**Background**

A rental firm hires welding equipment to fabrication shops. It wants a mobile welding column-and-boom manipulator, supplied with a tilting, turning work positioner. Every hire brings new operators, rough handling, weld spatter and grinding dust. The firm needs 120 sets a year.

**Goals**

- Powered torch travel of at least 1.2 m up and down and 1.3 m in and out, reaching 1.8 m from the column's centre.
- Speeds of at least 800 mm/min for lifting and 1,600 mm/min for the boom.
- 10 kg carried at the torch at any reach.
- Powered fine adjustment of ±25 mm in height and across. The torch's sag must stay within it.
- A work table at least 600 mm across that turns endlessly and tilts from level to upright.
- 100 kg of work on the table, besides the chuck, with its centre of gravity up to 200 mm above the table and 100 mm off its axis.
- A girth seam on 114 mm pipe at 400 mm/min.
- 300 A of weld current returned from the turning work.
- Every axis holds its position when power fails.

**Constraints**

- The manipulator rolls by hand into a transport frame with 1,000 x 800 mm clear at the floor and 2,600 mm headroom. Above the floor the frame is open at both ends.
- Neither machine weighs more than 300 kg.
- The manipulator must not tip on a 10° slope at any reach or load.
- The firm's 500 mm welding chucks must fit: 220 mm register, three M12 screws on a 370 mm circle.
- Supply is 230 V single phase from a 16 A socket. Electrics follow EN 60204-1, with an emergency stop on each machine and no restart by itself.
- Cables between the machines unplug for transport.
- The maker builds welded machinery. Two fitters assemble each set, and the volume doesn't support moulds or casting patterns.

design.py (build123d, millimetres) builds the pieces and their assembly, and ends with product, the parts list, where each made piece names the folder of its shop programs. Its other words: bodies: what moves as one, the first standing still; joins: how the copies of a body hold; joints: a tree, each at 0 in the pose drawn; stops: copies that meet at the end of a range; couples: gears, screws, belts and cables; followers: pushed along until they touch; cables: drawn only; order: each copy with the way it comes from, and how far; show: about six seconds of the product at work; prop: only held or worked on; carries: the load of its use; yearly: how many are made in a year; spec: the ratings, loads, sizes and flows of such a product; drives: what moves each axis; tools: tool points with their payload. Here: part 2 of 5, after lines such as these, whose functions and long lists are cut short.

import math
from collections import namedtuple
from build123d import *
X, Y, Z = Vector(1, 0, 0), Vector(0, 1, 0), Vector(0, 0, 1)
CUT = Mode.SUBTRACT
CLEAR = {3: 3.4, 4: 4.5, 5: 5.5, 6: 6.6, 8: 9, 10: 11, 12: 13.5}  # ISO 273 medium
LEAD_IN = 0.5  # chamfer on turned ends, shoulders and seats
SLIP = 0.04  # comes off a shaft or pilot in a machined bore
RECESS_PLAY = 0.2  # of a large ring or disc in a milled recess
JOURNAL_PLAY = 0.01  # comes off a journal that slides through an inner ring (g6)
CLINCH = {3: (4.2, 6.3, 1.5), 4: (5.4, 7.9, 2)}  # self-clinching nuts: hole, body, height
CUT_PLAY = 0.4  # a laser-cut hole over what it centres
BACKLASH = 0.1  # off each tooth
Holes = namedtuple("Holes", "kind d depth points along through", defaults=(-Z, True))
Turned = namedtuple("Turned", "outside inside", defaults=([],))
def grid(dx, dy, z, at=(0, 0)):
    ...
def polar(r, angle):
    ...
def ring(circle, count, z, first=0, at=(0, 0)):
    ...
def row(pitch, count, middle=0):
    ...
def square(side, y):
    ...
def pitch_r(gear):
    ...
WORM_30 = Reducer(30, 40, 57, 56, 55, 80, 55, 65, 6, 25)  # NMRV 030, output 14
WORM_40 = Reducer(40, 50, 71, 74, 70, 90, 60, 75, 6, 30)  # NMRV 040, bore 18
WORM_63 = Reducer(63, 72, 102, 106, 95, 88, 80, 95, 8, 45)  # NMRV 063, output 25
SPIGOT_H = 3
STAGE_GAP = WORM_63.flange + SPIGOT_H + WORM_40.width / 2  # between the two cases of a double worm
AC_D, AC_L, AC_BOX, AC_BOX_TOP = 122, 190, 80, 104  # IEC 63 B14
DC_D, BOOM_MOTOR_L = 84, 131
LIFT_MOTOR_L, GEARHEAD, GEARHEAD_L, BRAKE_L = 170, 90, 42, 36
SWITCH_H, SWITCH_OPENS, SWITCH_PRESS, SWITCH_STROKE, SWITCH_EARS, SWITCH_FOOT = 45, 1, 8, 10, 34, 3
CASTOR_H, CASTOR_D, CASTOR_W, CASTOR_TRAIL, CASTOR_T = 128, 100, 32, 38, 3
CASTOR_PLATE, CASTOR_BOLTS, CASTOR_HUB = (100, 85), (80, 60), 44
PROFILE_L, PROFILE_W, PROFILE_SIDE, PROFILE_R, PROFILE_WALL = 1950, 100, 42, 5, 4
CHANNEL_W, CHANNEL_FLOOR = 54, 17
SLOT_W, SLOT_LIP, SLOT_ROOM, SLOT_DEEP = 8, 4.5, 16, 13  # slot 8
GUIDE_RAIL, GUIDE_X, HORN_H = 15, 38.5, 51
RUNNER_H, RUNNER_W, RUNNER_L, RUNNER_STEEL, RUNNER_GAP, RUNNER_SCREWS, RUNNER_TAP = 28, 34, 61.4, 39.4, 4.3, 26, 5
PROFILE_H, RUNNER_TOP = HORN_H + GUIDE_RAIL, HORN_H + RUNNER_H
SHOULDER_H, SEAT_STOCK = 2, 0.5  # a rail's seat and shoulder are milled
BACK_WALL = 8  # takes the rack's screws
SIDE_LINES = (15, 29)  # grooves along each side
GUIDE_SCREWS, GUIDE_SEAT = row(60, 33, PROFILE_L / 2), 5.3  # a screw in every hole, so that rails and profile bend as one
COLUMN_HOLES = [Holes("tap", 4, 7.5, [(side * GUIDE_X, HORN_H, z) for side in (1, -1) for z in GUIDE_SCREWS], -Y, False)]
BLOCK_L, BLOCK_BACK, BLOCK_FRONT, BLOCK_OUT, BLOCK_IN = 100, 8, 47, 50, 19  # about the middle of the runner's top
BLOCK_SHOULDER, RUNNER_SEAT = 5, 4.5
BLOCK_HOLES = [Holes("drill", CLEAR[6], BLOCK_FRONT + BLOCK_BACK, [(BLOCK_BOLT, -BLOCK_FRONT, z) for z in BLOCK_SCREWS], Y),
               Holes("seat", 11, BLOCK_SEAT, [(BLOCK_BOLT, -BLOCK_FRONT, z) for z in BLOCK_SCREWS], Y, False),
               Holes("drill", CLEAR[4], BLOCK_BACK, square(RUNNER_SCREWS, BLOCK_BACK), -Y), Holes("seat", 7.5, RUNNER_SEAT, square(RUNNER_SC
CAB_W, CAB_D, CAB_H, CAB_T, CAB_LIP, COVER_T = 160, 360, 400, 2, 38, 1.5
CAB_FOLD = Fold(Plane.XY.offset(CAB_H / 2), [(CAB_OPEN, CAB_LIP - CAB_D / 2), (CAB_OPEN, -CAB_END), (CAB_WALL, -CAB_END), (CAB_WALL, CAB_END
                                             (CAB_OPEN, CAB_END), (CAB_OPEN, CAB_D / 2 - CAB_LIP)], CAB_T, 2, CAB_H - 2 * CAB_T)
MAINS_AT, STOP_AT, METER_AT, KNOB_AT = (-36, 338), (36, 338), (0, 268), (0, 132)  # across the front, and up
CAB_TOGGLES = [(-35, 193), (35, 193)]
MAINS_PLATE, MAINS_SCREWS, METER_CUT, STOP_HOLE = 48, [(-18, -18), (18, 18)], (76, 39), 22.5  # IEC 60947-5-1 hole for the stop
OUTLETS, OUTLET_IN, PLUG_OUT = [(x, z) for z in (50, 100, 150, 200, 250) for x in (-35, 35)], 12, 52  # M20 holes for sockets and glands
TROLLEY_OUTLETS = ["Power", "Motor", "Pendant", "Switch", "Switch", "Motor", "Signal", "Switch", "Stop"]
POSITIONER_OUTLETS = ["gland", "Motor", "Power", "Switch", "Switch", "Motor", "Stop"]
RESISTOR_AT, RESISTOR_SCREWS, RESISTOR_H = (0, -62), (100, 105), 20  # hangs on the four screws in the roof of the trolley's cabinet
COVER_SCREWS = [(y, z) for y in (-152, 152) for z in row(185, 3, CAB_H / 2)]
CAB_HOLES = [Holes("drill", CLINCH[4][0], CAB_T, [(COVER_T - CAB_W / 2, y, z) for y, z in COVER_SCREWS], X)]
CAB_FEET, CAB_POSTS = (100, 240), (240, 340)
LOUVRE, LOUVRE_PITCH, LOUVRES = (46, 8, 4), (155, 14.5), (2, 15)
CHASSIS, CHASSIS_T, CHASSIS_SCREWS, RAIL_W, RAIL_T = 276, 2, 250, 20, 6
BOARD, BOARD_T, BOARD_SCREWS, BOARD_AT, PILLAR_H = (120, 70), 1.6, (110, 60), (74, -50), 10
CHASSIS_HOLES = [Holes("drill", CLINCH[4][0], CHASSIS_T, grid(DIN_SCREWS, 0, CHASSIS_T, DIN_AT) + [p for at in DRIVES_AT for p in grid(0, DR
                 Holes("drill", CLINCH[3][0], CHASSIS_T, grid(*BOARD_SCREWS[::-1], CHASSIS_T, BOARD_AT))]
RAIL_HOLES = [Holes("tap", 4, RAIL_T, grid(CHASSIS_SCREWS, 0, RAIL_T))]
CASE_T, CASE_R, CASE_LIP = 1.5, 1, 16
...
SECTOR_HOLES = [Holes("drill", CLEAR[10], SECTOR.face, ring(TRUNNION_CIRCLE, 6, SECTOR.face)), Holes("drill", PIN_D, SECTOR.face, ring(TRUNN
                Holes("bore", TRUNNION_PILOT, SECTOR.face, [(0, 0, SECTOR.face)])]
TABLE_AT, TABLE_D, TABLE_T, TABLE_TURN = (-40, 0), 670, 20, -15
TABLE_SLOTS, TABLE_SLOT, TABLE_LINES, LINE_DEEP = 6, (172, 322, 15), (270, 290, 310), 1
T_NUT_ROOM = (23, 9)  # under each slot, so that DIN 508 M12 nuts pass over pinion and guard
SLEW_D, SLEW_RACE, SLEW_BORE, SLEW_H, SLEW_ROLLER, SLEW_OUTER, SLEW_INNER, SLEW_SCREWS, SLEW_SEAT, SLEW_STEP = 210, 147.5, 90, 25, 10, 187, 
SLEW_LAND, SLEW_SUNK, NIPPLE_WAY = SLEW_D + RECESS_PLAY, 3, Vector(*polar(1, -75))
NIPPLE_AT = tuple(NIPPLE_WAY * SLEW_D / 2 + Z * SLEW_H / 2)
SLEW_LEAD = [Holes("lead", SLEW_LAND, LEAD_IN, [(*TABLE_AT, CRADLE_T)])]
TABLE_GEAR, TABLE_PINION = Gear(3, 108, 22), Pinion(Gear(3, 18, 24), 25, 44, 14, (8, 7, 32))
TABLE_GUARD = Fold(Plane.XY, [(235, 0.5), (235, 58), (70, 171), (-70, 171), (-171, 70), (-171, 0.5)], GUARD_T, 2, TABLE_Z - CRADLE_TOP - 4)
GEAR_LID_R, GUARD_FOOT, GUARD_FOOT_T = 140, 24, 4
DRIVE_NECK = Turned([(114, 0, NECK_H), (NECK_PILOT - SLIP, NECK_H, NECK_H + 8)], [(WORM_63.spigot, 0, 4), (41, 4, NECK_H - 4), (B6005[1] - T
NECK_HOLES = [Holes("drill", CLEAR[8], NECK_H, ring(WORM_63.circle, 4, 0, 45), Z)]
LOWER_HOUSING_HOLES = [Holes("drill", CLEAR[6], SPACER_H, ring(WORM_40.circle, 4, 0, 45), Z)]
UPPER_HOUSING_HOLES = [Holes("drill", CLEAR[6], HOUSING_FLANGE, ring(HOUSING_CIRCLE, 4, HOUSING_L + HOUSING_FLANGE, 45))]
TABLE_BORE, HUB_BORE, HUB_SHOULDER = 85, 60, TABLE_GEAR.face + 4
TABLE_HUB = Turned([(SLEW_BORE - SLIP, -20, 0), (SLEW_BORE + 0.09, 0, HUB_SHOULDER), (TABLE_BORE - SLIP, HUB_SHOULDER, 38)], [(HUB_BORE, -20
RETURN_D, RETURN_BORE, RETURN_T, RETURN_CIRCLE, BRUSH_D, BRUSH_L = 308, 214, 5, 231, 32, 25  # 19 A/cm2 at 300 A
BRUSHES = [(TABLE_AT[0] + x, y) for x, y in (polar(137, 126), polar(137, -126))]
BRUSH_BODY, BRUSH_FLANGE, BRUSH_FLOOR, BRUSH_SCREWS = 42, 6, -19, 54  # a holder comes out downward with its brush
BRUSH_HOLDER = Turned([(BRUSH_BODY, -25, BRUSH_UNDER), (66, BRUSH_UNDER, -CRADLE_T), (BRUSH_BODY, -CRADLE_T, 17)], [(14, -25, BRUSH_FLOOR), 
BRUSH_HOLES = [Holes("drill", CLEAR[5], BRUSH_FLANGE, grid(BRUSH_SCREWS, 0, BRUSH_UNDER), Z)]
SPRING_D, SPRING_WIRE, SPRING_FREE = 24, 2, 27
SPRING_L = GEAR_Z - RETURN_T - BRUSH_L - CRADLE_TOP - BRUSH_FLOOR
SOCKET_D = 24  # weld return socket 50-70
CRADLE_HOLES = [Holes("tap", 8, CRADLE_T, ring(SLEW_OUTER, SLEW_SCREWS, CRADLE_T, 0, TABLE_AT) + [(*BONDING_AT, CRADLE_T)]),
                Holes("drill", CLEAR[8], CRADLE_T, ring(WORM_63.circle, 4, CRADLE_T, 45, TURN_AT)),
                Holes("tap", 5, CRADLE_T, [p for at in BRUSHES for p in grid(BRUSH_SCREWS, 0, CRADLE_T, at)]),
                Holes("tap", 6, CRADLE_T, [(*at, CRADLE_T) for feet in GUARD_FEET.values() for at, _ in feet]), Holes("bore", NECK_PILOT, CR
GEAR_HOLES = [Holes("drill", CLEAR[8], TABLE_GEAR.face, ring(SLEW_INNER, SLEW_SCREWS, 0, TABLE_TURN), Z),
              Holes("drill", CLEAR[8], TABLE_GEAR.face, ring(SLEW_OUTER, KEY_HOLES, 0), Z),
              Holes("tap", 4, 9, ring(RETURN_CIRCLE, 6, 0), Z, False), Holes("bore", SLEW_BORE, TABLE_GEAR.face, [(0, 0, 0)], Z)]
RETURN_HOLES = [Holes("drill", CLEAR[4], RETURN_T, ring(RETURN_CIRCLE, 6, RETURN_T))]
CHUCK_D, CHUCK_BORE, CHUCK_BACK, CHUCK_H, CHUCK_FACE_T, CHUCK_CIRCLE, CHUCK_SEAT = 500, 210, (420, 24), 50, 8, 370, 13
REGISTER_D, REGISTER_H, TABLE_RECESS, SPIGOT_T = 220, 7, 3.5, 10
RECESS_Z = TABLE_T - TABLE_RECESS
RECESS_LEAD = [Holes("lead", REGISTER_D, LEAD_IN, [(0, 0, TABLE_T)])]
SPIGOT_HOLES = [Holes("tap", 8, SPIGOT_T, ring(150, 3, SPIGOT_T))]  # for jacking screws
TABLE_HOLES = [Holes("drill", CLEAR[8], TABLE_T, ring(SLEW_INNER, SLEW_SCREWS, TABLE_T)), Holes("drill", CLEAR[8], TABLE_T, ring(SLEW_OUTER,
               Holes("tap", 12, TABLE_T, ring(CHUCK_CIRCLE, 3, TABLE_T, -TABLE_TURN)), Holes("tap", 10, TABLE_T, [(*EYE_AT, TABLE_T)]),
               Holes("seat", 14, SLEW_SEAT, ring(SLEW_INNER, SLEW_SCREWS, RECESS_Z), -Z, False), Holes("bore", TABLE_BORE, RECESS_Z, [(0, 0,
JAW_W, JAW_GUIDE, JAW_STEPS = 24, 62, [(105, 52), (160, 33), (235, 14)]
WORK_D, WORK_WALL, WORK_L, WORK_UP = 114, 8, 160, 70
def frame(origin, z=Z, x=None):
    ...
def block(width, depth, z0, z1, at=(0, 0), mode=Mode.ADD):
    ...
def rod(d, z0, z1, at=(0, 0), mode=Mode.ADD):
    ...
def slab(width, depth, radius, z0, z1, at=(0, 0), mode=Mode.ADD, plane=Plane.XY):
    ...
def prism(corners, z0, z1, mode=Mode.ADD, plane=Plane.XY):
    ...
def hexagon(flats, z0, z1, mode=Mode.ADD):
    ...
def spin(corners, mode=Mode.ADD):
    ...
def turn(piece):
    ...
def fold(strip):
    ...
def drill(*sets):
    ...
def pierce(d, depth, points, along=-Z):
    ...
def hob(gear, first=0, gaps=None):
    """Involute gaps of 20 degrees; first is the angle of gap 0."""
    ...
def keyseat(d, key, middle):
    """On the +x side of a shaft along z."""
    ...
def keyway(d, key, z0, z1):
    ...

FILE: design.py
def make_pedestal_top():
    with BuildPart() as top:
        block(*PEDESTAL, 0, DECK_T)
        rod(HOUSING_D + CUT_PLAY, 0, DECK_T, SCREW_AT, CUT)
        drill(*PEDESTAL_HOLES)
    return top.part


def make_drive_hanger():
    with BuildPart() as hanger:
        slab(*HANGER, 8, 0, PLATE_T, HANGER_AT)
        rod(HOUSING_D + CUT_PLAY, 0, PLATE_T, SCREW_AT, CUT)
        drill(*HANGER_HOLES)
    return hanger.part


def make_foot_plate():
    with BuildPart() as plate:
        slab(*FOOT, 3, 0, PLATE_T)
        rod(SCREW_D + 2, 0, PLATE_T, SCREW_AT, CUT)
        pierce(10, PLATE_T, grid(*HANGER_SCREWS, PLATE_T, HANGER_AT))  # for the key
        pierce(CLEAR[10], PLATE_T, [p for size in FOOT_BOLTS for p in grid(*size, PLATE_T)])
    return plate.part


def make_foot_upright():
    with BuildPart() as upright:
        block(CLAMP_W, UPRIGHT_H, 0, PLATE_T)
        slab(*CABLE_WINDOW, 10, 0, PLATE_T, mode=CUT)
        drill(*UPRIGHT_HOLES)
    return upright.part


def make_foot_shelf():
    with BuildPart() as shelf:
        block(SHELF_W, 2 * GAP_Y, 0, PLATE_T)
        drill(*SHELF_HOLES)
    return shelf.part


def make_stop_block():
    with BuildPart() as stop:
        block(STOP_W, SWITCH_H, 0, PLATE_T)
    return stop.part


def make_foot_clamp():
    with BuildPart() as clamp:
        fold(clamp_fold(FOOT_CLAMP_H))
        pierce(CLEAR[8], CLAMP_T, [(0, 0, z) for z in FOOT_SLOT_BOLTS], -Y)
        drill(*clamp_holes(FOOT_FLANGE_BOLTS))
    return clamp.part


def make_head_clamp():
    with BuildPart() as clamp:
        fold(clamp_fold(HEAD_CLAMP_H))
        pierce(CLEAR[8], CLAMP_T, [(0, 0, HEAD_CLAMP_H / 2)], -Y)
        drill(*clamp_holes([HEAD_CLAMP_H / 2]))
    return clamp.part


def make_head_plate():
    with BuildPart() as plate:
        slab(CLAMP_W, 2 * (GAP_Y + CLAMP_T), 3, 0, PLATE_T)
        slab(PROFILE_W + 2 * CLAMP_T, 2 * (MAST_Y + CLAMP_T), PROFILE_R + CLAMP_T, 0, PLATE_T)
        slab(*HEAD_WINDOW, 8, 0, PLATE_T, mode=CUT)
        slab(CHANNEL_W, MAST_Y - CHANNEL_FLOOR, 8, 0, PLATE_T, (0, (MAST_Y - CHANNEL_FLOOR) / 2), CUT)  # the drag chain's bend rises through it
        rod(HOUSING_D + CUT_PLAY, 0, PLATE_T, SCREW_AT, CUT)
        drill(*HEAD_HOLES)
    return plate.part


def make_head_lug():
    with BuildPart() as lug:
        block(LUG_W, HEAD_CLAMP_H, 0, PLATE_T)
        drill(*LUG_HOLES)
    return lug.part


def profile_section(stock=0):
    """The back lies on y = 0; a rail sits on each horn of the channel, against a shoulder."""
    half, horn, shoulder = PROFILE_W / 2, GUIDE_X + GUIDE_RAIL / 2, GUIDE_X - GUIDE_RAIL / 2
    up = (Align.CENTER, Align.MIN)
    with BuildSketch() as section:
        Rectangle(PROFILE_W, PROFILE_SIDE, align=up)
        fillet(section.vertices().group_by(Axis.Y)[0], PROFILE_R)
        fillet(section.vertices().group_by(Axis.Y)[-1], 2)
        Rectangle(2 * horn, HORN_H + stock, align=up)
        Rectangle(2 * (shoulder + stock), HORN_H + SHOULDER_H, align=up)
        with Locations((0, CHANNEL_FLOOR)):
            RectangleRounded(CHANNEL_W, PROFILE_H, 2, align=up, mode=CUT)
        Rectangle(SLOT_W + 0.2, SLOT_LIP, align=up, mode=CUT)
        with Locations((0, SLOT_LIP)):
            Rectangle(SLOT_ROOM, SLOT_DEEP - SLOT_LIP, align=up, mode=CUT)
        with Locations(*[(side * (half + CHANNEL_W / 2) / 2, BACK_WALL) for side in (-1, 1)]):  # hollows
            RectangleRounded(half - CHANNEL_W / 2 - 2 * PROFILE_WALL, PROFILE_SIDE - BACK_WALL - PROFILE_WALL, 2, align=up, mode=CUT)
        with Locations(*[(side * (CHANNEL_W + SLOT_ROOM + 2 * PROFILE_WALL) / 4, PROFILE_WALL) for side in (-1, 1)]):
            RectangleRounded((CHANNEL_W - SLOT_ROOM) / 2 - PROFILE_WALL, CHANNEL_FLOOR - 2 * PROFILE_WALL, 2, align=up, mode=CUT)
        with Locations(*[(side * half, y) for side in (-1, 1) for y in SIDE_LINES]):
            Rectangle(1.5, 1.5, rotation=45, mode=CUT)
    return section.sketch


def make_column():
    with BuildPart() as column:
        extrude(profile_section(), PROFILE_L)
        drill(*COLUMN_HOLES)
    return column.part


def make_boom():
    with BuildPart() as boom:
        extrude(profile_section(), PROFILE_L)
        drill(*BOOM_HOLES)
    return boom.part


def block_section(stock=0):
    """An angle: the runner sits on its foot, against a shoulder."""
    wall, back = RUNNER_W / 2, BLOCK_BACK + stock
    with BuildSketch() as section:
        Polygon((-BLOCK_IN, back), (-BLOCK_IN, -stock), (wall - stock, -stock), (wall - stock, -BLOCK_SHOULDER), (wall + 1, -BLOCK_SHOULDER), (wall + 1, -BLOCK_FRONT),
                (BLOCK_OUT, -BLOCK_FRONT), (BLOCK_OUT, back), align=None)
        chamfer(section.vertices().group_by(Axis.Y)[0], 1)
    return section.sketch


def make_guide_block():
    with BuildPart() as guide:
        extrude(block_section(), BLOCK_L / 2, both=True)
        drill(*BLOCK_HOLES)
    return guide.part


def make_lower_housing():
    with BuildPart() as housing:
        turn(LOWER_HOUSING)
        drill(*LOWER_HOUSING_HOLES)
    return housing.part


def make_upper_housing():
    with BuildPart() as housing:
        turn(UPPER_HOUSING)
        drill(*UPPER_HOUSING_HOLES)
    return housing.part


# ================================================================ carriage and boom
def make_carriage_floor():
    reach = NUT_FLANGE / 2 + 1 - SCREW_AT[1]
    with BuildPart() as floor:
        block(CARRIAGE_L, CARRIAGE_W, 0, CARRIAGE_T)
        slab(CHANNEL_W - 2, reach, 8, 0, CARRIAGE_T, (0, -reach / 2))  # the tongue that rides on the ball nut
        rod(NUT_D + CUT_PLAY, 0, CARRIAGE_T, SCREW_AT, CUT)
        drill(*FLOOR_HOLES)
    return floor.part


def side_blank(stock=0):
    with BuildPart() as blank:
        block(CARRIAGE_L, SIDE_H + stock, -LAND_DEEP, PLATE_T, (0, stock / 2))
    return blank.part


def make_carriage_side():
    with BuildPart() as side:
        add(side_blank())
        with GridLocations(2 * LAND_X, 0, 2, 1):
            block(LAND_W, SIDE_H, -LAND_DEEP, 0, mode=CUT)
        drill(*HOLDING_HOLES, *SIDE_HOLES)
    return side.part


def roof_blank():
    with BuildPart() as blank:
        block(CARRIAGE_L, ROOF_W, 0, CARRIAGE_T)
        block(CARRIAGE_L + 2 * SWITCH_H, END_STOP_W, 0, CARRIAGE_T, (0, END_STOP_Y))
    return blank.part


def make_carriage_roof():
    with BuildPart() as roof:
        add(roof_blank())
        long_edges = roof.edges().filter_by(Axis.X).group_by(Axis.Z)[-1].sort_by(Axis.Y)
        fillet([long_edges[0], long_edges[-1]], ROOF_R)
        drill(*ROOF_HOLES, *ROOF_END_HOLES)
    return roof.part


def make_striker():
    with BuildPart() as striker:
        block(*STRIKER, 0, PLATE_T)
    return striker.part


def make_drive_shim():
    with BuildPart() as shim:
        slab(ANGLE_FOLD.width, 40, 3, 0, SHIM_T, (0, ANGLE_BOLTS[0][1] + 4))
        pierce(CLEAR[8], ANGLE_T, ANGLE_BOLTS)
    return shim.part


def make_drive_angle():
    with BuildPart() as angle:
        fold(ANGLE_FOLD)
        pierce(WORM_30.spigot + CUT_PLAY, ANGLE_T, [(0, 0, ANGLE_AXIS)], -Y)
        pierce(CLEAR[8], ANGLE_T, ANGLE_BOLTS)
        drill(*ANGLE_HOLES)
    return angle.part


def pinion_blank(pinion):
    gear, top = pinion.gear, pinion.gear.face + pinion.hub
    return Turned([(gear.module * (gear.teeth + 2), 0, gear.face), (pinion.hub_d, gear.face, top)], [(pinion.bore, 0, top)])


def pinion_holes(pinion):
    return [Holes("tap", 5, (pinion.hub_d - pinion.bore) / 2, [(pinion.hub_d / 2, 0, pinion.gear.face + pinion.hub / 2)], -X)]


def spur_pinion(pinion):
    """A tooth, the keyway and its set screw lie on +x."""
    with BuildPart() as wheel:
        turn(pinion_blank(pinion))
        hob(pinion.gear, 180 / pinion.gear.teeth)
        keyway(pinion.bore, pinion.key, 0, pinion.gear.face + pinion.hub)
        drill(*pinion_holes(pinion))
    return wheel.part


def make_boom_pinion():
    return spur_pinion(BOOM_PINION)


def make_rack():
    slope, half = math.tan(math.radians(20)), RACK_PITCH / 4 + BACKLASH / 2
    root, mouth, deep = half - 1.25 * RACK.module * slope, half + RACK.module * slope, 2.25 * RACK.module
    gaps = [(x + dx, RACK_H - dz) for x in row(RACK_PITCH, RACK.teeth, RACK_L / 2) for dx, dz in ((-mouth, 0), (-root, deep), (root, deep), (mouth, 0))]
    with BuildPart() as rack:
        prism([(0, 0), (0, RACK_H), *gaps, (RACK_L, RACK_H), (RACK_L, 0)], -RACK.face / 2, RACK.face / 2, plane=Plane.XZ)
        drill(*RACK_HOLES)
    return rack.part


def make_boom_sleeve():
    with BuildPart() as sleeve:
        fold(SLEEVE_FOLD)
        pierce(CLEAR[8], SLEEVE_T, [(x, 0, 0) for x in SLEEVE_BOLTS])
    return sleeve.part


def make_tail_plate():
    with BuildPart() as plate:
        slab(END_W, TAIL_H, 6, 0, END_T, (0, TAIL_H / 2))
        block(TAIL_NOTCH[0], 2 * TAIL_NOTCH[1], 0, END_T, (0, TAIL_H), CUT)  # for the grommet that grips both cables
    return plate.part


def make_tip_clamp():
    with BuildPart() as clamp:
        fold(TIP_FOLD)
        pierce(CLEAR[8], CLAMP_T, [(0, 0, z) for z in TIP_BOLTS], -Y)
        drill(*TIP_CLAMP_HOLES)
    return clamp.part


def make_tip_cap():
    with BuildPart() as cap:
        slab(SLEEVE_L, CLAMP_W, 3, 0, TIP_CAP_T)
        drill(*TIP_CAP_HOLES)
    return cap.part


def make_tip_spacer():
    return make_sleeve(CLEAR[8], SPACER_D, TIP_SPACER_L)


def make_tip_plate():
    with BuildPart() as plate:
        block(END_W, TIP_H, 0, END_T, (0, TIP_H / 2))
        fillet(plate.edges().filter_by(Axis.Z).group_by(Axis.Y)[0], 6)
        drill(*TIP_HOLES)
    return plate.part


def make_nose_plate():
    with BuildPart() as plate:
        slab(NOSE_L, END_W, 2, 0, PLATE_T)
    return plate.part


def make_face_plate():
    with BuildPart() as plate:
        block(END_W, FACE_H, 0, END_T)
        drill(*FACE_HOLES)
    return plate.part


# ================================================================ torch slides and holder
def make_slide_body():
    with BuildPart() as body:
        block(SLIDE_W, SLIDE_H, -SLIDE_END, SLIDE_END, (0, SLIDE_H / 2))
        block(SLIDE_W, SLIDE_H, SLIDE_WALL - SLIDE_END, SLIDE_END - SLIDE_WALL, (0, SLIDE_STOP + SLIDE_H / 2), CUT)
        block(SLIDE_W, SLIDE_H, -TRIM - SADDLE_L / 2, TRIM + SADDLE_L / 2, (0, SLIDE_FLOOR + SLIDE_H / 2), CUT)  # its ends stop the saddle
        drill(*SLIDE_HOLES, *ROD_HOLES)
    return body.part


def make_slide_saddle():
    with BuildPart() as saddle:
        block(SLIDE_W, SADDLE_TOP - SADDLE_LOW, -SADDLE_L / 2, SADDLE_L / 2, (0, (SADDLE_TOP + SADDLE_LOW) / 2))
        drill(*SADDLE_HOLES)
    return saddle.part


def make_slide_rod():
    with BuildPart() as guide:
        turn(SLIDE_ROD)
    return guide.part


def make_slide_cover():
    with BuildPart() as cover:
        slab(SLIDE_W, SLIDE_H, 2, 0, END_COVER_T, (0, SLIDE_H / 2))
        rod(18, 0, END_COVER_T, AXIS_AT, CUT)
        pierce(CLEAR[4], END_COVER_T, grid(*END_SCREWS, END_COVER_T, AXIS_AT))
    return cover.part


def make_motor_mount():
    with BuildPart() as mount:
        block(MOUNT_W, SLIDE_H, 0, MOUNT_L, (0, SLIDE_H / 2))
        drill(*MOUNT_HOLES)
    return mount.part


def make_coupling():
    with BuildPart() as coupling:
        turn(COUPLING)
        drill(*COUPLING_HOLES)
    return coupling.part


def make_torch_block():
    with BuildPart() as holder:
        block(*HOLDER, 0, HOLDER_T)
        drill(*HOLDER_HOLES)
    return holder.part


def make_torch_insulator():
    with BuildPart() as insulator:
        turn(INSULATOR)
        block(INSULATOR_D, INSULATOR_D, -(INSULATOR_IN + FLAT_L) / 2, (FLAT_L - INSULATOR_IN) / 2, (-FLAT_X - INSULATOR_D / 2, 0), CUT)
        drill(*INSULATOR_HOLES)
    return insulator.part


def make_torch_stem():
    with BuildPart() as stem:
        turn(STEM)
        drill(*STEM_HOLES)
    return stem.part


def collar_outline():
    with BuildSketch() as outline:
        Circle(COLLAR_D / 2)
        with Locations(((COLLAR_BACK - COLLAR_LUG) / 2, 0)):
            Rectangle(COLLAR_BACK + COLLAR_LUG, COLLAR_W)
        fillet(outline.vertices().filter_by_position(Axis.X, -COLLAR_D / 2, COLLAR_D / 2), 7)
    return outline.sketch


def make_torch_clamp():
    with BuildPart() as clamp:
        extrude(collar_outline(), COLLAR_T)
        drill(*COLLAR_BORE)
        block(COLLAR_LUG, COLLAR_SLIT, 0, COLLAR_T, (-COLLAR_LUG / 2, 0), CUT)
        drill(*COLLAR_HOLES)
    return clamp.part


# ================================================================ cabinets, carriage box and pendant
def on_front(*places):
    return [(x, -CAB_D / 2, z) for x, z in places]


def cabinet_shell(kinds):
    fold(CAB_FOLD)
    pierce(10, CAB_T, on_front(MAINS_AT, KNOB_AT), Y)
    pierce(CLEAR[4], CAB_T, on_front(*[(MAINS_AT[0] + x, MAINS_AT[1] + z) for x, z in MAINS_SCREWS]), Y)
    pierce(STOP_HOLE, CAB_T, on_front(STOP_AT), Y)
    slab(*METER_CUT, 1, CAB_D / 2 - CAB_T, CAB_D / 2, METER_AT, CUT, Plane.XZ)
    pierce(20.5, CAB_T, [(x, CAB_D / 2, z) for x, z in OUTLETS[:len(kinds)]], -Y)
    drill(*CAB_HOLES)


def make_trolley_cabinet():
    with BuildPart() as cabinet:
        cabinet_shell(TROLLEY_OUTLETS)
    return cabinet.part


def make_positioner_cabinet():
    with BuildPart() as cabinet:
        cabinet_shell(POSITIONER_OUTLETS)
        pierce(6.5, CAB_T, on_front(*CAB_TOGGLES), Y)
        pierce(CLEAR[8], CAB_T, [(CAB_W / 2, y, CAB_H / 2 + z) for y, z, _ in grid(*CAB_POSTS, 0)], -X)
    return cabinet.part


def make_cabinet_roof():
    with BuildPart() as roof:
        slab(CAB_W - COVER_T, CAB_D, CAB_FOLD.r + CAB_T, 0, CAB_T, (COVER_T / 2, 0))
    return roof.part


def make_trolley_cabinet_roof():
    with BuildPart() as roof:
        add(make_cabinet_roof())
        pierce(CLEAR[4], CAB_T, grid(*RESISTOR_SCREWS, CAB_T, RESISTOR_AT))
    return roof.part


def make_cabinet_floor():
    with BuildPart() as floor:
        add(make_cabinet_roof())
        pierce(CLEAR[6], CAB_T, grid(*CAB_FEET, CAB_T))
    return floor.part


def louvre_hood():
    """Open along its lower edge; it falls to the sheet on its other three sides."""
    length, width, height = LOUVRE
    with BuildPart() as hood:
        prism([(-length / 2, 0), (length / 2, 0), (length / 2 - height, height), (height - length / 2, height)], -width / 2, width / 2, plane=Plane.XZ)
        prism([(-width / 2, 0), (width / 2, 0), (-width / 2, height)], -length / 2, length / 2, Mode.INTERSECT, Plane.YZ)
    return hood.part


def make_cabinet_cover():
    hood = louvre_hood()
    with BuildPart() as cover:
        block(CAB_D, CAB_H, 0, COVER_T)
        with GridLocations(*LOUVRE_PITCH, *LOUVRES):
            with Locations((0, 0, COVER_T)):
                add(hood)
            add(hood, mode=CUT)
        pierce(CLEAR[4], COVER_T, [(y, z - CAB_H / 2, COVER_T) for y, z in COVER_SCREWS])
    return cover.part


def make_cabinet_rail():
    with BuildPart() as rail:
        block(CHASSIS, RAIL_W, 0, RAIL_T)
        drill(*RAIL_HOLES)
    return rail.part


def make_chassis_plate():
    with BuildPart() as plate:
        slab(CHASSIS, CHASSIS, 4, 0, CHASSIS_T)
        pierce(CLEAR[4], CHASSIS_T, grid(CHASSIS_SCREWS, CHASSIS_SCREWS, CHASSIS_T))
        drill(*CHASSIS_HOLES)
    return plate.part

def make_relay_board():
    with BuildPart() as board:
        block(*BOARD, 0, BOARD_T)
        pierce(3.2, BOARD_T, grid(*BOARD_SCREWS, BOARD_T))
    return board.part


def make_box_base():
    with BuildPart() as base:
        fold(base_fold(BOX))
        pierce(CLEAR[4], CASE_T, [(*at, CASE_T) for at in BOX_FEET])
        pierce(FAN - 6, CASE_T, [(-BOX[0] / 2, 0, BOX[2] / 2)], X)
        pierce(20.5, CASE_T, [(BOX[0] / 2, y, z) for y, z in BOX_SOCKETS], -X)
        drill(*BOX_HOLES)
    return base.part


def make_box_hood():
    with BuildPart() as hood:
        fold(hood_fold(BOX))
        for x in BOX_VENTS:
            slab(4, 64, 1.5, BOX[1] / 2 - CASE_T, BOX[1] / 2, (x, 45), CUT, Plane.XZ)
        block(BOX_NOTCH[0], 2 * CASE_T, 0, BOX_NOTCH[1], (-BOX_AT[0], BOX[1] / 2), CUT)
        pierce(CLEAR[3], CASE_T, case_screws(BOX))
    return hood.part


def make_pendant_base():
    with BuildPart() as base:
        fold(base_fold(PENDANT))
        pierce(20.5, CASE_T, [(-PENDANT[0] / 2, 0, PENDANT[2] / 2)], X)
        drill(*PENDANT_HOLES)
    return base.part


def make_pendant_hood():
    with BuildPart() as hood:
        fold(hood_fold(PENDANT))
        pierce(6.5, CASE_T, [(*at, PENDANT[2]) for at in PENDANT_TOGGLES])
        pierce(STOP_HOLE, CASE_T, [(*PENDANT_STOP, PENDANT[2])])
        pierce(CLEAR[3], CASE_T, case_screws(PENDANT))
    return hood.part


def make_pendant_handle():
    half = HANDLE_SPAN / 2
    with BuildPart() as handle:
        with BuildLine():
            FilletPolyline((-half, 0, 0), (-half, 0, HANDLE_OUT), (half, 0, HANDLE_OUT), (half, 0, 0), radius=HANDLE_R)
        with BuildSketch():
            with Locations((-half, 0)):
                Circle(HANDLE_D / 2)
        sweep()
    return handle.part


# ================================================================ positioner frame
def square_tube(side, length):
    slab(side, side, TUBE_R, -length / 2, length / 2, plane=Plane.YZ)
    slab(side - 2 * TUBE_WALL, side - 2 * TUBE_WALL, TUBE_R - TUBE_WALL, -length / 2, length / 2, mode=CUT, plane=Plane.YZ)


def make_leg():
    with BuildPart() as leg:
        square_tube(LEG, LEG_L)
        for end in (-1, 1):  # mitres of 45 degrees
            split(bisect_by=Plane((end * (LEG_L - LEG) / 2, 0, 0), z_dir=(end, 0, 1)), keep=Keep.BOTTOM)
        drill(*LEG_HOLES)
    return leg.part


def make_cross_tube():
    with BuildPart() as tube:
        square_tube(CROSS, CROSS_L)
        drill(*VENT_HOLES)
    return tube.part


def make_pad():
    with BuildPart() as pad:
        slab(*PAD, 2, 0, STAND_T)
        rod(CLEAR[12], 0, STAND_T, (PAD[0] / 2 - ANCHOR_IN, 0), CUT)
    return pad.part


def stand_plate():
    prism(STAND_FACE + STAND_BACK, 0, STAND_T)
    rod(TRUNNION_D + 10, 0, STAND_T, (0, PIVOT_Z), CUT)
    rod(SLING_HOLE[2], 0, STAND_T, SLING_HOLE[:2], CUT)


def make_near_stand():
    with BuildPart() as stand:
        stand_plate()
        rod(WORM_63.spigot + CUT_PLAY, 0, STAND_T, (TILT_AT.X, TILT_AT.Y), CUT)
        drill(*NEAR_STAND_HOLES)
    return stand.part


def make_far_stand():
    with BuildPart() as stand:
        stand_plate()
        drill(*FAR_STAND_HOLES)
    return stand.part


def make_front_band():
    with BuildPart() as band:
        fold(FRONT_BAND)
    return band.part


def make_back_band():
    with BuildPart() as band:
        fold(BACK_BAND)
    return band.part


def make_gusset():
    with BuildPart() as gusset:
        prism([(0, 0), (GUSSET[0], 0), (GUSSET[0], 12), (6, GUSSET[1]), (0, GUSSET[1])], 0, STAND_T)
    return gusset.part


def make_tie_bar():
    with BuildPart() as bar:
        block(TIE_W, 2 * (STAND_Y - STAND_T - BAND_W), 0, STAND_T)
    return bar.part


def make_switch_tab():
    with BuildPart() as tab:
        block(*TAB, 0, STAND_T)
        drill(*TAB_HOLES)
    return tab.part


def make_tilt_stop():
    with BuildPart() as stop:
        block(TAB[1], STOP_DEEP, 0, PLATE_T)
    return stop.part


def make_pinion_guard():
    with BuildPart() as guard:
        fold(PINION_GUARD)
    return guard.part


def make_guard_lid():
    with BuildPart() as lid:
        fold(GUARD_LID)
        pierce(CLEAR[8], GUARD_T, grid(0, WORM_63.circle, GUARD_H + GUARD_T))
    return lid.part


def make_guard_spacer():
    return make_sleeve(CLEAR[8], SPACER_D, GUARD_H)


def make_cabinet_post():
    with BuildPart() as post:
        rod(POST_D, 0, POST_L)
        drill(*POST_HOLES)
    return post.part


# ================================================================ cradle and table
def cradle_blank():
    ledge = [(TABLE_AT[0] + x, y) for x, y in beside(TABLE_GUARD.path, -5)[3:5]]
    with BuildPart() as top:
        block(CRADLE_FRONT - CRADLE_BACK, 2 * CRADLE_Y, 0, CRADLE_T, ((CRADLE_FRONT + CRADLE_BACK) / 2, 0))
        prism(ledge + [(x, -y) for x, y in ledge[::-1]], 0, CRADLE_T)  # closes the guard from below
        rod(SLEW_RACE + SLEW_ROLLER, 0, CRADLE_T, TABLE_AT, CUT)
        pierce(BRUSH_BODY + CUT_PLAY, CRADLE_T, [(*at, CRADLE_T) for at in BRUSHES])
        drill(*CRADLE_HOLES)
    return top.part


def make_cradle_top():
    with BuildPart() as top:
        add(cradle_blank())
        rod(SLEW_LAND, CRADLE_T - SLEW_SUNK, CRADLE_T, TABLE_AT, CUT)
        drill(*SLEW_LEAD)
    return top.part


def make_table_guard():
    with BuildPart() as guard:
        fold(TABLE_GUARD)
    return guard.part


def make_gear_lid():
    with BuildPart() as lid:
        prism(beside(TABLE_GUARD.path, -GUARD_T / 2), -COVER_T / 2, COVER_T / 2)
        rod(2 * GEAR_LID_R, -COVER_T, COVER_T, mode=CUT)
    return lid.part


def make_guard_foot():
    with BuildPart() as foot:
        block(GUARD_FOOT, GUARD_FOOT, 0, GUARD_FOOT_T)
        rod(CLEAR[6], 0, GUARD_FOOT_T, mode=CUT)
    return foot.part


def make_cradle_cheek():
    with BuildPart() as cheek:
        with BuildSketch():
            with Locations((CRADLE_BACK, CRADLE_LOW)):
                Rectangle(CRADLE_FRONT - CRADLE_BACK, CRADLE_UNDER - CRADLE_LOW, align=(Align.MIN, Align.MIN))
            Circle(LOBE_R)
        extrude(amount=CRADLE_T)
        drill(*CHEEK_HOLES)
    return cheek.part


def make_cradle_front():
    with BuildPart() as wall:
        block(2 * CRADLE_IN, CRADLE_UNDER - CRADLE_LOW, 0, STAND_T)
    return wall.part


def make_cradle_back():
    with BuildPart() as wall:
        add(make_cradle_front())
        rod(SOCKET_D + CUT_PLAY, 0, STAND_T, mode=CUT)
    return wall.part


def make_trunnion():
    with BuildPart() as trunnion:
        turn(TRUNNION)
        drill(*TRUNNION_HOLES)
    return trunnion.part


def make_tilt_axle():
    with BuildPart() as axle:
        turn(TILT_AXLE)
    return axle.part


def sector_blank():
    tip = pitch_r(SECTOR) + SECTOR.module
    start, end = (PINION_ANGLE + 360 * k / SECTOR.teeth for k in SECTOR_SPAN)
    lean = math.degrees(math.acos(SECTOR_HUB / (tip - 20)))
    with BuildPart() as blank:
        with BuildSketch():
            with BuildLine():
                CenterArc((0, 0), tip, start, end - start)
                Polyline(polar(tip, end), polar(tip - 20, end), polar(SECTOR_HUB, end + lean))
                CenterArc((0, 0), SECTOR_HUB, end + lean, 360 - (end - start) - 2 * lean)
                Polyline(polar(SECTOR_HUB, start - lean), polar(tip - 20, start), polar(tip, start))
            make_face()
            with Locations(*SECTOR_WINDOWS):
                Circle(35, mode=CUT)
        extrude(amount=SECTOR.face)
        drill(*SECTOR_HOLES)
    return blank.part


def make_sector():
    with BuildPart() as sector:
        add(sector_blank())
        hob(SECTOR, PINION_ANGLE, range(SECTOR_SPAN[0], SECTOR_SPAN[1] + 1))
    return sector.part


def make_tilt_pinion():
    return spur_pinion(TILT_PINION)


def make_table_pinion():
    return spur_pinion(TABLE_PINION)


def make_drive_neck():
    with BuildPart() as neck:
        turn(DRIVE_NECK)
        drill(*NECK_HOLES)
    return neck.part


def gear_blank():
    with BuildPart() as blank:
        rod(TABLE_GEAR.module * (TABLE_GEAR.teeth + 2), 0, TABLE_GEAR.face)
        drill(*GEAR_HOLES)
    return blank.part


def make_table_gear():
    with BuildPart() as gear:
        add(gear_blank())
        hob(TABLE_GEAR, 180 / TABLE_GEAR.teeth)
    return gear.part


def make_table_hub():
    with BuildPart() as hub:
        turn(TABLE_HUB)
    return hub.part


def make_chuck_spigot(stock=0):
    with BuildPart() as spigot:
        rod(REGISTER_D - RECESS_PLAY + 2 * stock, 0, SPIGOT_T)
        rod(HUB_BORE, 0, SPIGOT_T, mode=CUT)
        drill(*SPIGOT_HOLES)
    return spigot.part


def make_gear_spacer():
    with BuildPart() as spacer:
        rod(SLEW_RACE - SLEW_ROLLER, 0, SLEW_STEP)
        rod(SLEW_BORE + CUT_PLAY, 0, SLEW_STEP, mode=CUT)
        pierce(CLEAR[8], SLEW_STEP, ring(SLEW_INNER, SLEW_SCREWS, SLEW_STEP))
    return spacer.part


def table_slot(width):
    inner, outer, narrow = TABLE_SLOT
    with BuildSketch() as slot:
        with Locations(((inner + outer) / 2, 0)):
            SlotCenterToCenter(outer - inner - narrow, width)
    return slot.sketch


def table_blank():
    with BuildPart() as blank:
        rod(TABLE_D, 0, TABLE_T)
        drill(*TABLE_HOLES)
    return blank.part


def make_table():
    with BuildPart() as table:
        add(table_blank())
        rod(REGISTER_D, RECESS_Z, TABLE_T, mode=CUT)
        drill(*RECESS_LEAD)
        for width, depth in ((TABLE_SLOT[2], TABLE_T), T_NUT_ROOM):
            slot = extrude(table_slot(width), depth, mode=Mode.PRIVATE)
            with PolarLocations(0, TABLE_SLOTS):
                add(slot, mode=CUT)
        for r in TABLE_LINES:  # centring rings
            spin([(r - LINE_DEEP, TABLE_T), (r, TABLE_T - LINE_DEEP), (r + LINE_DEEP, TABLE_T)], CUT)
    return table.part


def make_return_ring():
    with BuildPart() as track:
        rod(RETURN_D, 0, RETURN_T)
        rod(RETURN_BORE, 0, RETURN_T, mode=CUT)
        drill(*RETURN_HOLES)
    return track.part


def make_brush_holder():
    with BuildPart() as holder:
        turn(BRUSH_HOLDER)
        drill(*BRUSH_HOLES)
    return holder.part


def make_brush_spring():
    with BuildPart() as spring:
        rod(SPRING_D, 0, SPRING_L)
        rod(SPRING_D - 2 * SPRING_WIRE, 0, SPRING_L, mode=CUT)
    return spring.part


def make_work_tube():
    with BuildPart() as tube:
        rod(WORK_D, 0, WORK_L)
        rod(WORK_D - 2 * WORK_WALL, 0, WORK_L, mode=CUT)
    return tube.part


# ================================================================ bought: fasteners and bearings
CAP_HEAD = {3: (5.5, 2.5), 4: (7, 3), 5: (8.5, 4), 6: (10, 5), 8: (13, 6), 10: (16, 8), 12: (18, 10)}  # ISO 4762: head, key
HEX_HEAD = {6: (10, 4), 8: (13, 5.3), 10: (16, 6.4), 12: (18, 7.5)}  # ISO 4017: flats, height
WASHER_T, END_WASHER_T = 2, 1.6


def make_cap_screw(d, length):
    head, key = CAP_HEAD[d]
    with BuildPart() as screw:
        spin([(0, -length), (d / 2, -length), (d / 2, 0), (head / 2, 0), (head / 2, 0.9 * d), (head / 2 - 0.1 * d, d), (0, d)])
        hexagon(key, 0.45 * d, d, CUT)
    return screw.part


def make_hex_bolt(d, length):
    flats, height = HEX_HEAD[d]
    with BuildPart() as bolt:
        hexagon(flats, 0, height)
        rod(d, -length, 0)
    return bolt.part


def make_button_screw(d, length):
    with BuildPart() as screw:
        with BuildSketch(Plane.XZ):
            with BuildLine():
                Polyline((0.4 * d, 0.55 * d), (0, 0.55 * d), (0, -length), (d / 2, -length), (d / 2, 0), (0.95 * d, 0), (0.95 * d, 0.1 * d))
                RadiusArc((0.4 * d, 0.55 * d), (0.95 * d, 0.1 * d), d)
            make_face()
        revolve(axis=Axis.Z)
        hexagon(0.62 * d, 0.2 * d, d, CUT)
    return screw.part


def make_sunk_screw(d, length):
    with BuildPart() as screw:
        spin([(0, -length), (d / 2, -length), (d / 2, -0.62 * d), (1.12 * d, 0), (0, 0)])
        hexagon(2 * d / 3, -0.45 * d, 0, CUT)
    return screw.part


def make_set_screw(d, length):
    with BuildPart() as screw:
        spin([(0, -length), (d / 2 - 0.5, -length), (d / 2, 0.5 - length), (d / 2, 0), (0, 0)])
        hexagon(d / 2, -2, 0, CUT)
    return screw.part


def make_nut(d, flats, height):
    with BuildPart() as nut:
        hexagon(flats, 0, height)
        rod(d, 0, height, mode=CUT)
    return nut.part


def make_lock_nut():
    with BuildPart() as nut:
        add(make_nut(8, 13, 6.8))
        spin([(4, 6.8), (6.1, 6.8), (6.1, 8.3), (5.2, 9.2), (4, 9.2)])
    return nut.part


def make_clinch_nut(d):
    hole, body, height = CLINCH[d]
    with BuildPart() as nut:
        spin([(d / 2, -0.9), (hole / 2, -0.9), (hole / 2, 0), (body / 2, 0), (body / 2, height), (d / 2, height)])
    return nut.part


def make_spring_pin(d, length):
    wall = d / 5
    with BuildPart() as pin:
        spin([(d / 2 - wall, -length), ((d - wall) / 2, -length), (d / 2, wall - length), (d / 2, -wall), ((d - wall) / 2, 0), (d / 2 - wall, 0)])
        block(0.12 * d, d, -length, 0, (0, -d / 2), CUT)
    return pin.part


def make_plain_rod(d, length):
    with BuildPart() as bar:
        rod(d, 0, length)
    return bar.part


def make_grease_nipple():
    thread = [(0, 3), (1.25, 3), (1.25, -5.5), (2.4, -5.5), (3, -4.9)]
    head = [(3, 3), (2.45, 4.4), (2.45, 5.8), (3.25, 6.8), (3.25, 7.9), (1.6, 10.5), (1, 10.5), (1, 9.5), (0, 9.5)]
    with BuildPart() as nipple:
        with BuildSketch():
            RegularPolygon(3.5, 6, major_radius=False, rotation=30)
            Circle(1.25, mode=CUT)
        extrude(amount=3)
        spin(thread + head)
        with Locations((0, 0, 9.6)):
            Sphere(0.9)  # the ball that closes it
    return nipple.part


def make_sleeve(bore, outside, length):
    with BuildPart() as sleeve:
        rod(outside, 0, length)
        rod(bore, 0, length, mode=CUT)
    return sleeve.part


def make_slot_nut():
    half = [(3.9, 1.2), (3.9, 0), (6.75, 0), (6.75, -4), (4.35, -6.4)]
    with BuildPart() as nut:
        prism(half + [(-y, z) for y, z in half[::-1]], -11, 11, plane=Plane.YZ)
        rod(8, -7, 2, mode=CUT)
    return nut.part


def make_round_nut():
    with BuildPart() as nut:
        spin([(JOURNAL_D / 2, 0), (13.5, 0), (17.5, 1), (17.5, ROUND_NUT_T), (JOURNAL_D / 2, ROUND_NUT_T)])
        with PolarLocations(17.5, 4):
            block(5, 5, 0, ROUND_NUT_T, mode=CUT)
    return nut.part


def make_key(key):
    with BuildPart() as bar:
        with BuildSketch():
            SlotOverall(key[2], key[0])
        extrude(amount=key[1])
    return bar.part


def raceway(d, width, ridge):
    """From face to face between a bearing's rings."""
    return [(d / 2, 0), (d / 2, width / 2 - ridge), (d / 2 + ridge, width / 2), (d / 2, width / 2 + ridge), (d / 2, width)]


def race_d(bearing):
    return bearing[0] + 0.32 * (bearing[1] - bearing[0])


def make_inner_ring(bearing):
    bore, _, width = bearing
    with BuildPart() as inner:
        spin([(bore / 2, 0), *raceway(race_d(bearing), width, width / 12), (bore / 2, width)])
    return inner.part


def make_outer_ring(bearing):
    bore, outside, width = bearing
    with BuildPart() as outer:
        spin([(outside / 2, 0), *raceway(race_d(bearing) + 0.1, width, width / 12), (outside / 2, width)])
        for z in (0, width - 0.3):  # seals and cages lie below the faces
            rod(outside - 0.25 * (outside - bore), z, z + 0.3, mode=CUT)
    return outer.part


def rail_section(play=0):
    """The rail's seat lies on y = 0; the balls run in its waist."""
    w, h = GUIDE_RAIL / 2 + play, GUIDE_RAIL
    half = [(w, 0), (w, 0.45 * h), (w - 2, 0.58 * h), (w - 2, 0.68 * h), (w, 0.8 * h), (w, h - 1 + play), (w - 1, h + play)]
    return half + [(-x, y) for x, y in half[::-1]]


def make_guide_rail():
    w, holes = GUIDE_RAIL / 2, [(0, GUIDE_RAIL, z) for z in GUIDE_SCREWS]
    lead_ins = [(w - 1, 0), (w, 1), (w, PROFILE_L - 1), (w - 1, PROFILE_L)]
    with BuildPart() as rail:
        prism(rail_section(), 0, PROFILE_L)
        prism(lead_ins + [(-x, z) for x, z in lead_ins[::-1]], -GUIDE_RAIL, 0, Mode.INTERSECT, Plane.XZ)
        drill(Holes("drill", CLEAR[4], GUIDE_RAIL, holes, -Y), Holes("seat", 7.5, GUIDE_SEAT, holes, -Y, False))
    return rail.part


def make_runner():
    height, middle = RUNNER_H - RUNNER_GAP, (RUNNER_H + RUNNER_GAP) / 2
    with BuildPart() as runner:
        block(RUNNER_W, height, -RUNNER_STEEL / 2, RUNNER_STEEL / 2, (0, middle))
        block(RUNNER_W - 1, height - 1, -RUNNER_L / 2, RUNNER_L / 2, (0, middle - 0.5))  # end caps with wipers
        prism(rail_section(SLIP), -RUNNER_L / 2, RUNNER_L / 2, CUT)
        pierce(4, RUNNER_TAP, square(RUNNER_SCREWS, RUNNER_H), -Y)
    return runner.part


def make_slide_bush():
    bore, outside, end = (ROD_D + SLIP) / 2, (BUSH_D + BUSH_GRIP) / 2, BUSH_WALL - BUSH_L
    with BuildPart() as bush:
        spin([(bore, end), (outside - 0.3, end), (outside, end + 0.6), (outside, 0), (BUSH_FLANGE / 2, 0), (BUSH_FLANGE / 2, BUSH_WALL), (bore + LEAD_IN, BUSH_WALL), (bore, BUSH_WALL - LEAD_IN)])
    return bush.part


def make_flange_housing():
    with BuildPart() as housing:
        slab(UCF_SIDE, UCF_SIDE, (UCF_SIDE - UCF_BOLTS) / 2, 0, UCF_FLANGE)
        fillet(housing.edges().group_by(Axis.Z)[-1], 1.5)
        spin([(0, UCF_FLANGE), (44.5, UCF_FLANGE), (41.5, UCF_H), (0, UCF_H)])
        spin([(0, 0), (34, 0), (34, 9), (23.1, 9), (23.1, 15), (28.1, 19), (23.1, 23), (23.1, 29), (34, 29), (34, UCF_H), (0, UCF_H)], CUT)
        pierce(14, UCF_FLANGE, grid(UCF_BOLTS, UCF_BOLTS, UCF_FLANGE))
        with Locations(frame((0, 0, 25), Y)):  # grease nipple
            rod(7, 40, 54)
    return housing.part


def make_flange_insert():
    low, high = UCF_RING
    with BuildPart() as insert:
        spin([(UCF_BORE / 2, low), (23.05, low), (23.05, 15.05), (28, 19), (23.05, 22.95), (23.05, high), (UCF_BORE / 2, high)])
        pierce(8, 7, [(23.05, 0, high - 6)], -X)
    return insert.part


def make_slew_outer():
    with BuildPart() as outer:
        spin([(SLEW_D / 2, 0), *raceway(SLEW_RACE + 0.1, SLEW_H, 0.7 * SLEW_ROLLER), (SLEW_D / 2, SLEW_H)])
        pierce(CLEAR[8], SLEW_H, ring(SLEW_OUTER, SLEW_SCREWS, SLEW_H))
        pierce(14, SLEW_SEAT, ring(SLEW_OUTER, SLEW_SCREWS, SLEW_H))
        pierce(6, 8, [NIPPLE_AT], -NIPPLE_WAY)
    return outer.part


def make_slew_inner():
    with BuildPart() as inner:
        spin([(SLEW_BORE / 2, 0), *raceway(SLEW_RACE, SLEW_H, 0.7 * SLEW_ROLLER), (SLEW_BORE / 2, SLEW_H)])
        pierce(8, SLEW_H, ring(SLEW_INNER, SLEW_SCREWS, SLEW_H))
    return inner.part


# ================================================================ bought: screws and gearmotors; worm and screw threads are plain
def make_ball_screw():
    with BuildPart() as screw:
        turn(Turned([(DRIVE_END_D - 0.02, SCREW_END, LIFT_FACE + 6), (JOURNAL_D - JOURNAL_PLAY, LIFT_FACE + 6, SCREW_FOOT), (SCREW_D, SCREW_FOOT, SCREW_HEAD),
                     (JOURNAL_D - JOURNAL_PLAY, SCREW_HEAD, SCREW_NUTS + 2 * ROUND_NUT_T + 2)]))
        keyseat(DRIVE_END_D, (*LIFT_KEY[:2], 2 * LIFT_KEY[2]), SCREW_END)  # open at the end
        pierce(6, END_TAP, [(0, 0, SCREW_END)], Z)
    return screw.part


def nut_flange(thickness):
    rod(NUT_FLANGE, -thickness, 0)
    block(NUT_FLATS, NUT_FLANGE, -thickness, 0, mode=Mode.INTERSECT)
    pierce(CLEAR[5], thickness, [(*at, 0) for at in NUT_BOLTS])


def make_ball_nut():
    with BuildPart() as nut:
        nut_flange(NUT_T)
        rod(NUT_D, 0, NUT_L)
        rod(SCREW_D + 0.1, -NUT_T, NUT_L, mode=CUT)
    return nut.part


def make_safety_nut():
    with BuildPart() as nut:
        nut_flange(SAFETY_T)
        rod(SCREW_D + 0.6, -SAFETY_T, 0, mode=CUT)  # its thread runs clear until the balls fail
    return nut.part


def flat(z0, z1):
    """Takes a coupling's set screw, on the +y side of a shaft end."""
    block(LEAD_END_D, 1, z0, z1, (0, LEAD_END_D / 2), CUT)


def make_lead_screw():
    shoulder = B608[2] - SLIDE_END
    with BuildPart() as screw:
        turn(Turned([(LEAD_END_D, -SLIDE_END - 11, shoulder), (LEAD_D, shoulder, SLIDE_END + 1), (LEAD_END_D - 0.02, SLIDE_END + 1, SLIDE_END + 13)]))
        flat(SLIDE_END + 2, SLIDE_END + 13)
    return screw.part


def make_lead_nut():
    with BuildPart() as nut:
        slab(29, 18, 6, 0, LEAD_NUT_T)
        rod(LEAD_NUT_D - SLIP, -24, 0)
        rod(LEAD_D + 0.1, -24, LEAD_NUT_T, mode=CUT)
        pierce(CLEAR[3], LEAD_NUT_T, grid(LEAD_NUT_SCREWS, 0, LEAD_NUT_T))
    return nut.part


def make_trim_motor():
    with BuildPart() as motor:
        turn(Turned([(TRIM_PILOT - SLIP, -2, 0), (TRIM_MOTOR_D, 0, 24), (TRIM_MOTOR_D - 3, 24, 26), (TRIM_MOTOR_D, 26, TRIM_MOTOR_L)]))
        spin([(0, -2), (4.03, -2), (4.03, 27.9), (12.5, 27.9), (12.5, 50.1), (0, 50.1)], CUT)
        pierce(3, 7, ring(TRIM_CIRCLE, 4, 0, 45), Z)
    return motor.part


def make_trim_rotor():
    with BuildPart() as rotor:
        rod(LEAD_END_D - 0.02, -15, 28)
        rod(24, 28, 50)
        flat(-15, -4)
    return rotor.part


def worm_d(size):
    return size.centres / 2


def wheel_d(size):
    return 2 * size.centres - worm_d(size) - 1


def input_frame(size):
    """On the input flange, z away from the case along the worm."""
    return frame((size.flange, -size.centres, 0), X, -Z)


def make_reducer_case(size):
    face, waist = size.width / 2, size.width / 2 - 6
    middle = (0, (size.half - size.belly) / 2)
    with BuildPart() as case:
        slab(2 * size.half - 10, size.half + size.belly - 10, 10, -waist, waist, middle)
        for z in row((2 * waist - 4) / 4, 5):  # cooling ribs
            slab(2 * size.half, size.half + size.belly, 8, z - 2, z + 2, middle)
        rod(size.circle + 2 * size.bolt + 2, -face, face)
        rod(size.spigot - SLIP, -face - SPIGOT_H, face + SPIGOT_H)
        with Locations(input_frame(size)):
            rod(1.6 * (size.belly - size.centres), -size.flange - size.half - 1, 0)
            rod(size.flange_d, -6, 0)
            rod(worm_d(size) + 0.1, 6 - size.flange - size.half, 0, mode=CUT)
        rod(wheel_d(size) + 2, -10.1, 10.1, mode=CUT)
        rod(size.hub_d + 0.1, -face - SPIGOT_H, face + SPIGOT_H, mode=CUT)
        for side in (-1, 1):
            pierce(size.bolt, 2 * size.bolt, ring(size.circle, 4, side * face, 45), Z * -side)
    return case.part


def make_oil_cap():
    with BuildPart() as cap:
        turn(Turned([(40, 0, 2)]))
    return cap.part


def worm_wheel(size, high):
    rod(size.hub_d, -size.width / 2 - SPIGOT_H, high)
    rod(wheel_d(size), -10, 10)


def make_lift_wheel():
    end = WORM_40.width / 2 + SPIGOT_H
    with BuildPart() as wheel:
        worm_wheel(WORM_40, end)
        rod(DRIVE_END_D, -end, end, mode=CUT)
        keyway(DRIVE_END_D, LIFT_KEY, -end, end)
    return wheel.part


def make_output_shaft(size, pinion, shoulder, end):
    with BuildPart() as shaft:
        turn(Turned([(pinion.bore - 2 * JOURNAL_PLAY, 0, end)]))
        worm_wheel(size, shoulder)
        keyseat(pinion.bore, pinion.key, end - (pinion.gear.face + pinion.hub) / 2)
    return shaft.part


def make_middle_shaft():
    """The first wheel and the second worm of a double reducer."""
    with BuildPart() as shaft:
        worm_wheel(WORM_40, WORM_40.width / 2)
        rod(WORM_40.hub_d + 1, -STAGE_GAP, 1 - WORM_40.width / 2 - SPIGOT_H, mode=CUT)
        rod(WORM_40.hub_d - 5, -STAGE_GAP, 0)
        rod(worm_d(WORM_63), 7 - STAGE_GAP - WORM_63.half, WORM_63.flange - STAGE_GAP - 1)
    return shaft.part


def motor_room(size, length, start=0):
    rod(worm_d(size) + 0.1, start, length - 4, mode=CUT)
    rod(51, start + 24.9, length - 49.9, mode=CUT)


def make_rotor(size, length, start=0):
    """Armature, shaft and worm, from the input flange."""
    with BuildPart() as rotor:
        rod(worm_d(size), 7 - size.flange - size.half, length - 5)
        rod(50, start + 25, length - 50)
    return rotor.part


def make_lift_motor():
    with BuildPart() as motor:
        turn(Turned([(WORM_40.flange_d, 0, 12), (DC_D, 12, LIFT_MOTOR_L - 30), (DC_D + 4, LIFT_MOTOR_L - 30, LIFT_MOTOR_L)]))
        block(36, 30, LIFT_MOTOR_L - 60, LIFT_MOTOR_L - 10, (0, DC_D / 2 + 8))  # terminal box
        motor_room(WORM_40, LIFT_MOTOR_L)
    return motor.part


def make_lift_brake():
    with BuildPart() as brake:
        turn(Turned([(DC_D, 0, 6), (DC_D - 10, 6, 12), (DC_D, 12, BRAKE_L)]))
    return brake.part


def make_gearhead():
    with BuildPart() as head:
        slab(GEARHEAD, GEARHEAD, 8, 0, GEARHEAD_L)
        rod(worm_d(WORM_30) + 0.1, 0, GEARHEAD_L, mode=CUT)
    return head.part


def make_boom_motor():
    end = GEARHEAD_L + BOOM_MOTOR_L
    with BuildPart() as motor:
        turn(Turned([(DC_D, GEARHEAD_L, end - 28), (DC_D + 4, end - 28, end - 3), (30, end - 3, end)]))
        slab(GEARHEAD, GEARHEAD, 8, GEARHEAD_L, GEARHEAD_L + 10)
        with PolarLocations(32, 4, 45):  # tie bolts
            rod(7, end - 3, end)
        motor_room(WORM_30, end, GEARHEAD_L)
    return motor.part


def make_ac_motor():
    with BuildPart() as motor:
        rod(AC_D, AC_L - 62, AC_L)  # fan cowl
        fillet(motor.edges().group_by(Axis.Z)[-1], 14)
        for r in (14, 26, 38):  # its grille
            spin([(r, AC_L - 2), (r + 6, AC_L - 2), (r + 6, AC_L), (r, AC_L)], CUT)
        rod(WORM_40.flange_d, 0, 16)
        rod(AC_D - 20, 16, AC_L - 62)
        with PolarLocations(AC_D / 2 - 7, 20, 9):  # fins
            block(12, 3, 22, AC_L - 62)
        slab(AC_BOX, AC_BOX, 8, -AC_BOX_TOP, -30, (0, 85), plane=Plane.XZ)  # terminal box
        motor_room(WORM_40, AC_L)
    return motor.part


# ================================================================ bought: castors
AXLE_Z = CASTOR_D / 2 - CASTOR_H

def castor_plate():
    slab(*CASTOR_PLATE, 7.5, -CASTOR_T, 0)
    pierce(CLEAR[8], CASTOR_T, grid(*CASTOR_BOLTS, 0))


def castor_legs(top, trail):
    outside = CASTOR_HUB / 2 + 2.5
    with BuildSketch(Plane.XZ) as side:
        Polygon((-30 - 0.8 * trail, top), (-trail - 13, AXLE_Z), (13 - trail, AXLE_Z), (30, top), align=None)
        with Locations((-trail, AXLE_Z)):
            Circle(13)
    extrude(side.sketch, outside, both=True)
    block(2 * CASTOR_D, CASTOR_HUB, -CASTOR_H, top - 2.5, mode=CUT)
    with Locations(frame((-trail, 0, AXLE_Z), Y)):
        rod(10, -outside, outside)
        rod(16, outside, outside + 6)
        rod(16, -outside - 6, -outside)


def make_fixed_fork():
    with BuildPart() as fork:
        castor_legs(-CASTOR_T, 0)
        castor_plate()
    return fork.part


def make_swivel_plate():
    with BuildPart() as plate:
        castor_plate()
        spin([(0, -CASTOR_T), (23, -CASTOR_T), (29, -7.9), (6, -7.9), (6, -15.6), (9, -15.6), (6, -18.5), (0, -18.5)])  # upper race and king pin
    return plate.part


def make_swivel_fork():
    with BuildPart() as fork:
        castor_legs(-13, CASTOR_TRAIL)
        spin([(0, -13), (32, -13), (29, -8), (0, -8)])
        rod(12.1, -16, -8, mode=CUT)
    return fork.part


def make_brake_pedal():
    with BuildPart() as pedal:
        prism([(-48, -16), (-78, -19), (-110, -31), (-110, -34), (-78, -23), (-48, -25)], -CASTOR_HUB / 2, CASTOR_HUB / 2, plane=Plane.XZ)
    return pedal.part


def make_wheel_centre():
    half = [(5.05, CASTOR_HUB / 2 - 0.1), (11, CASTOR_HUB / 2 - 0.1), (14, 12), (24, 12), (26, 7), (33, 7), (34, 15), (38, 15)]
    with BuildPart() as centre:
        spin(half + [(r, -z) for r, z in half[::-1]])
    return centre.part


def make_tyre():
    with BuildPart() as tyre:
        rod(CASTOR_D, -CASTOR_W / 2, CASTOR_W / 2)
        fillet(tyre.edges().filter_by(GeomType.CIRCLE), 6)
        rod(76, -CASTOR_W / 2, CASTOR_W / 2, mode=CUT)
    return tyre.part


# ================================================================ bought: chuck and torch
def make_chuck_body():
    top = CHUCK_H - CHUCK_FACE_T
    with BuildPart() as body:
        turn(Turned([(CHUCK_BACK[0], 0, CHUCK_BACK[1]), (CHUCK_D, CHUCK_BACK[1], top)], [(REGISTER_D, 0, REGISTER_H), (CHUCK_BORE, REGISTER_H, top)]))
        pierce(CLEAR[12], top, ring(CHUCK_CIRCLE, 3, top))
        pierce(20, CHUCK_SEAT, ring(CHUCK_CIRCLE, 3, CHUCK_H))
    return body.part


def make_chuck_face():
    with BuildPart() as face:
        turn(Turned([(CHUCK_D - 6, CHUCK_H - CHUCK_FACE_T, CHUCK_H)], [(CHUCK_BORE, CHUCK_H - CHUCK_FACE_T, CHUCK_H)]))
        with PolarLocations(CHUCK_D / 4, 3, 60):
            block(CHUCK_D / 2, JAW_GUIDE, CHUCK_H - 4, CHUCK_H, mode=CUT)
        pierce(20, CHUCK_SEAT, ring(CHUCK_CIRCLE, 3, CHUCK_H))
    return face.part
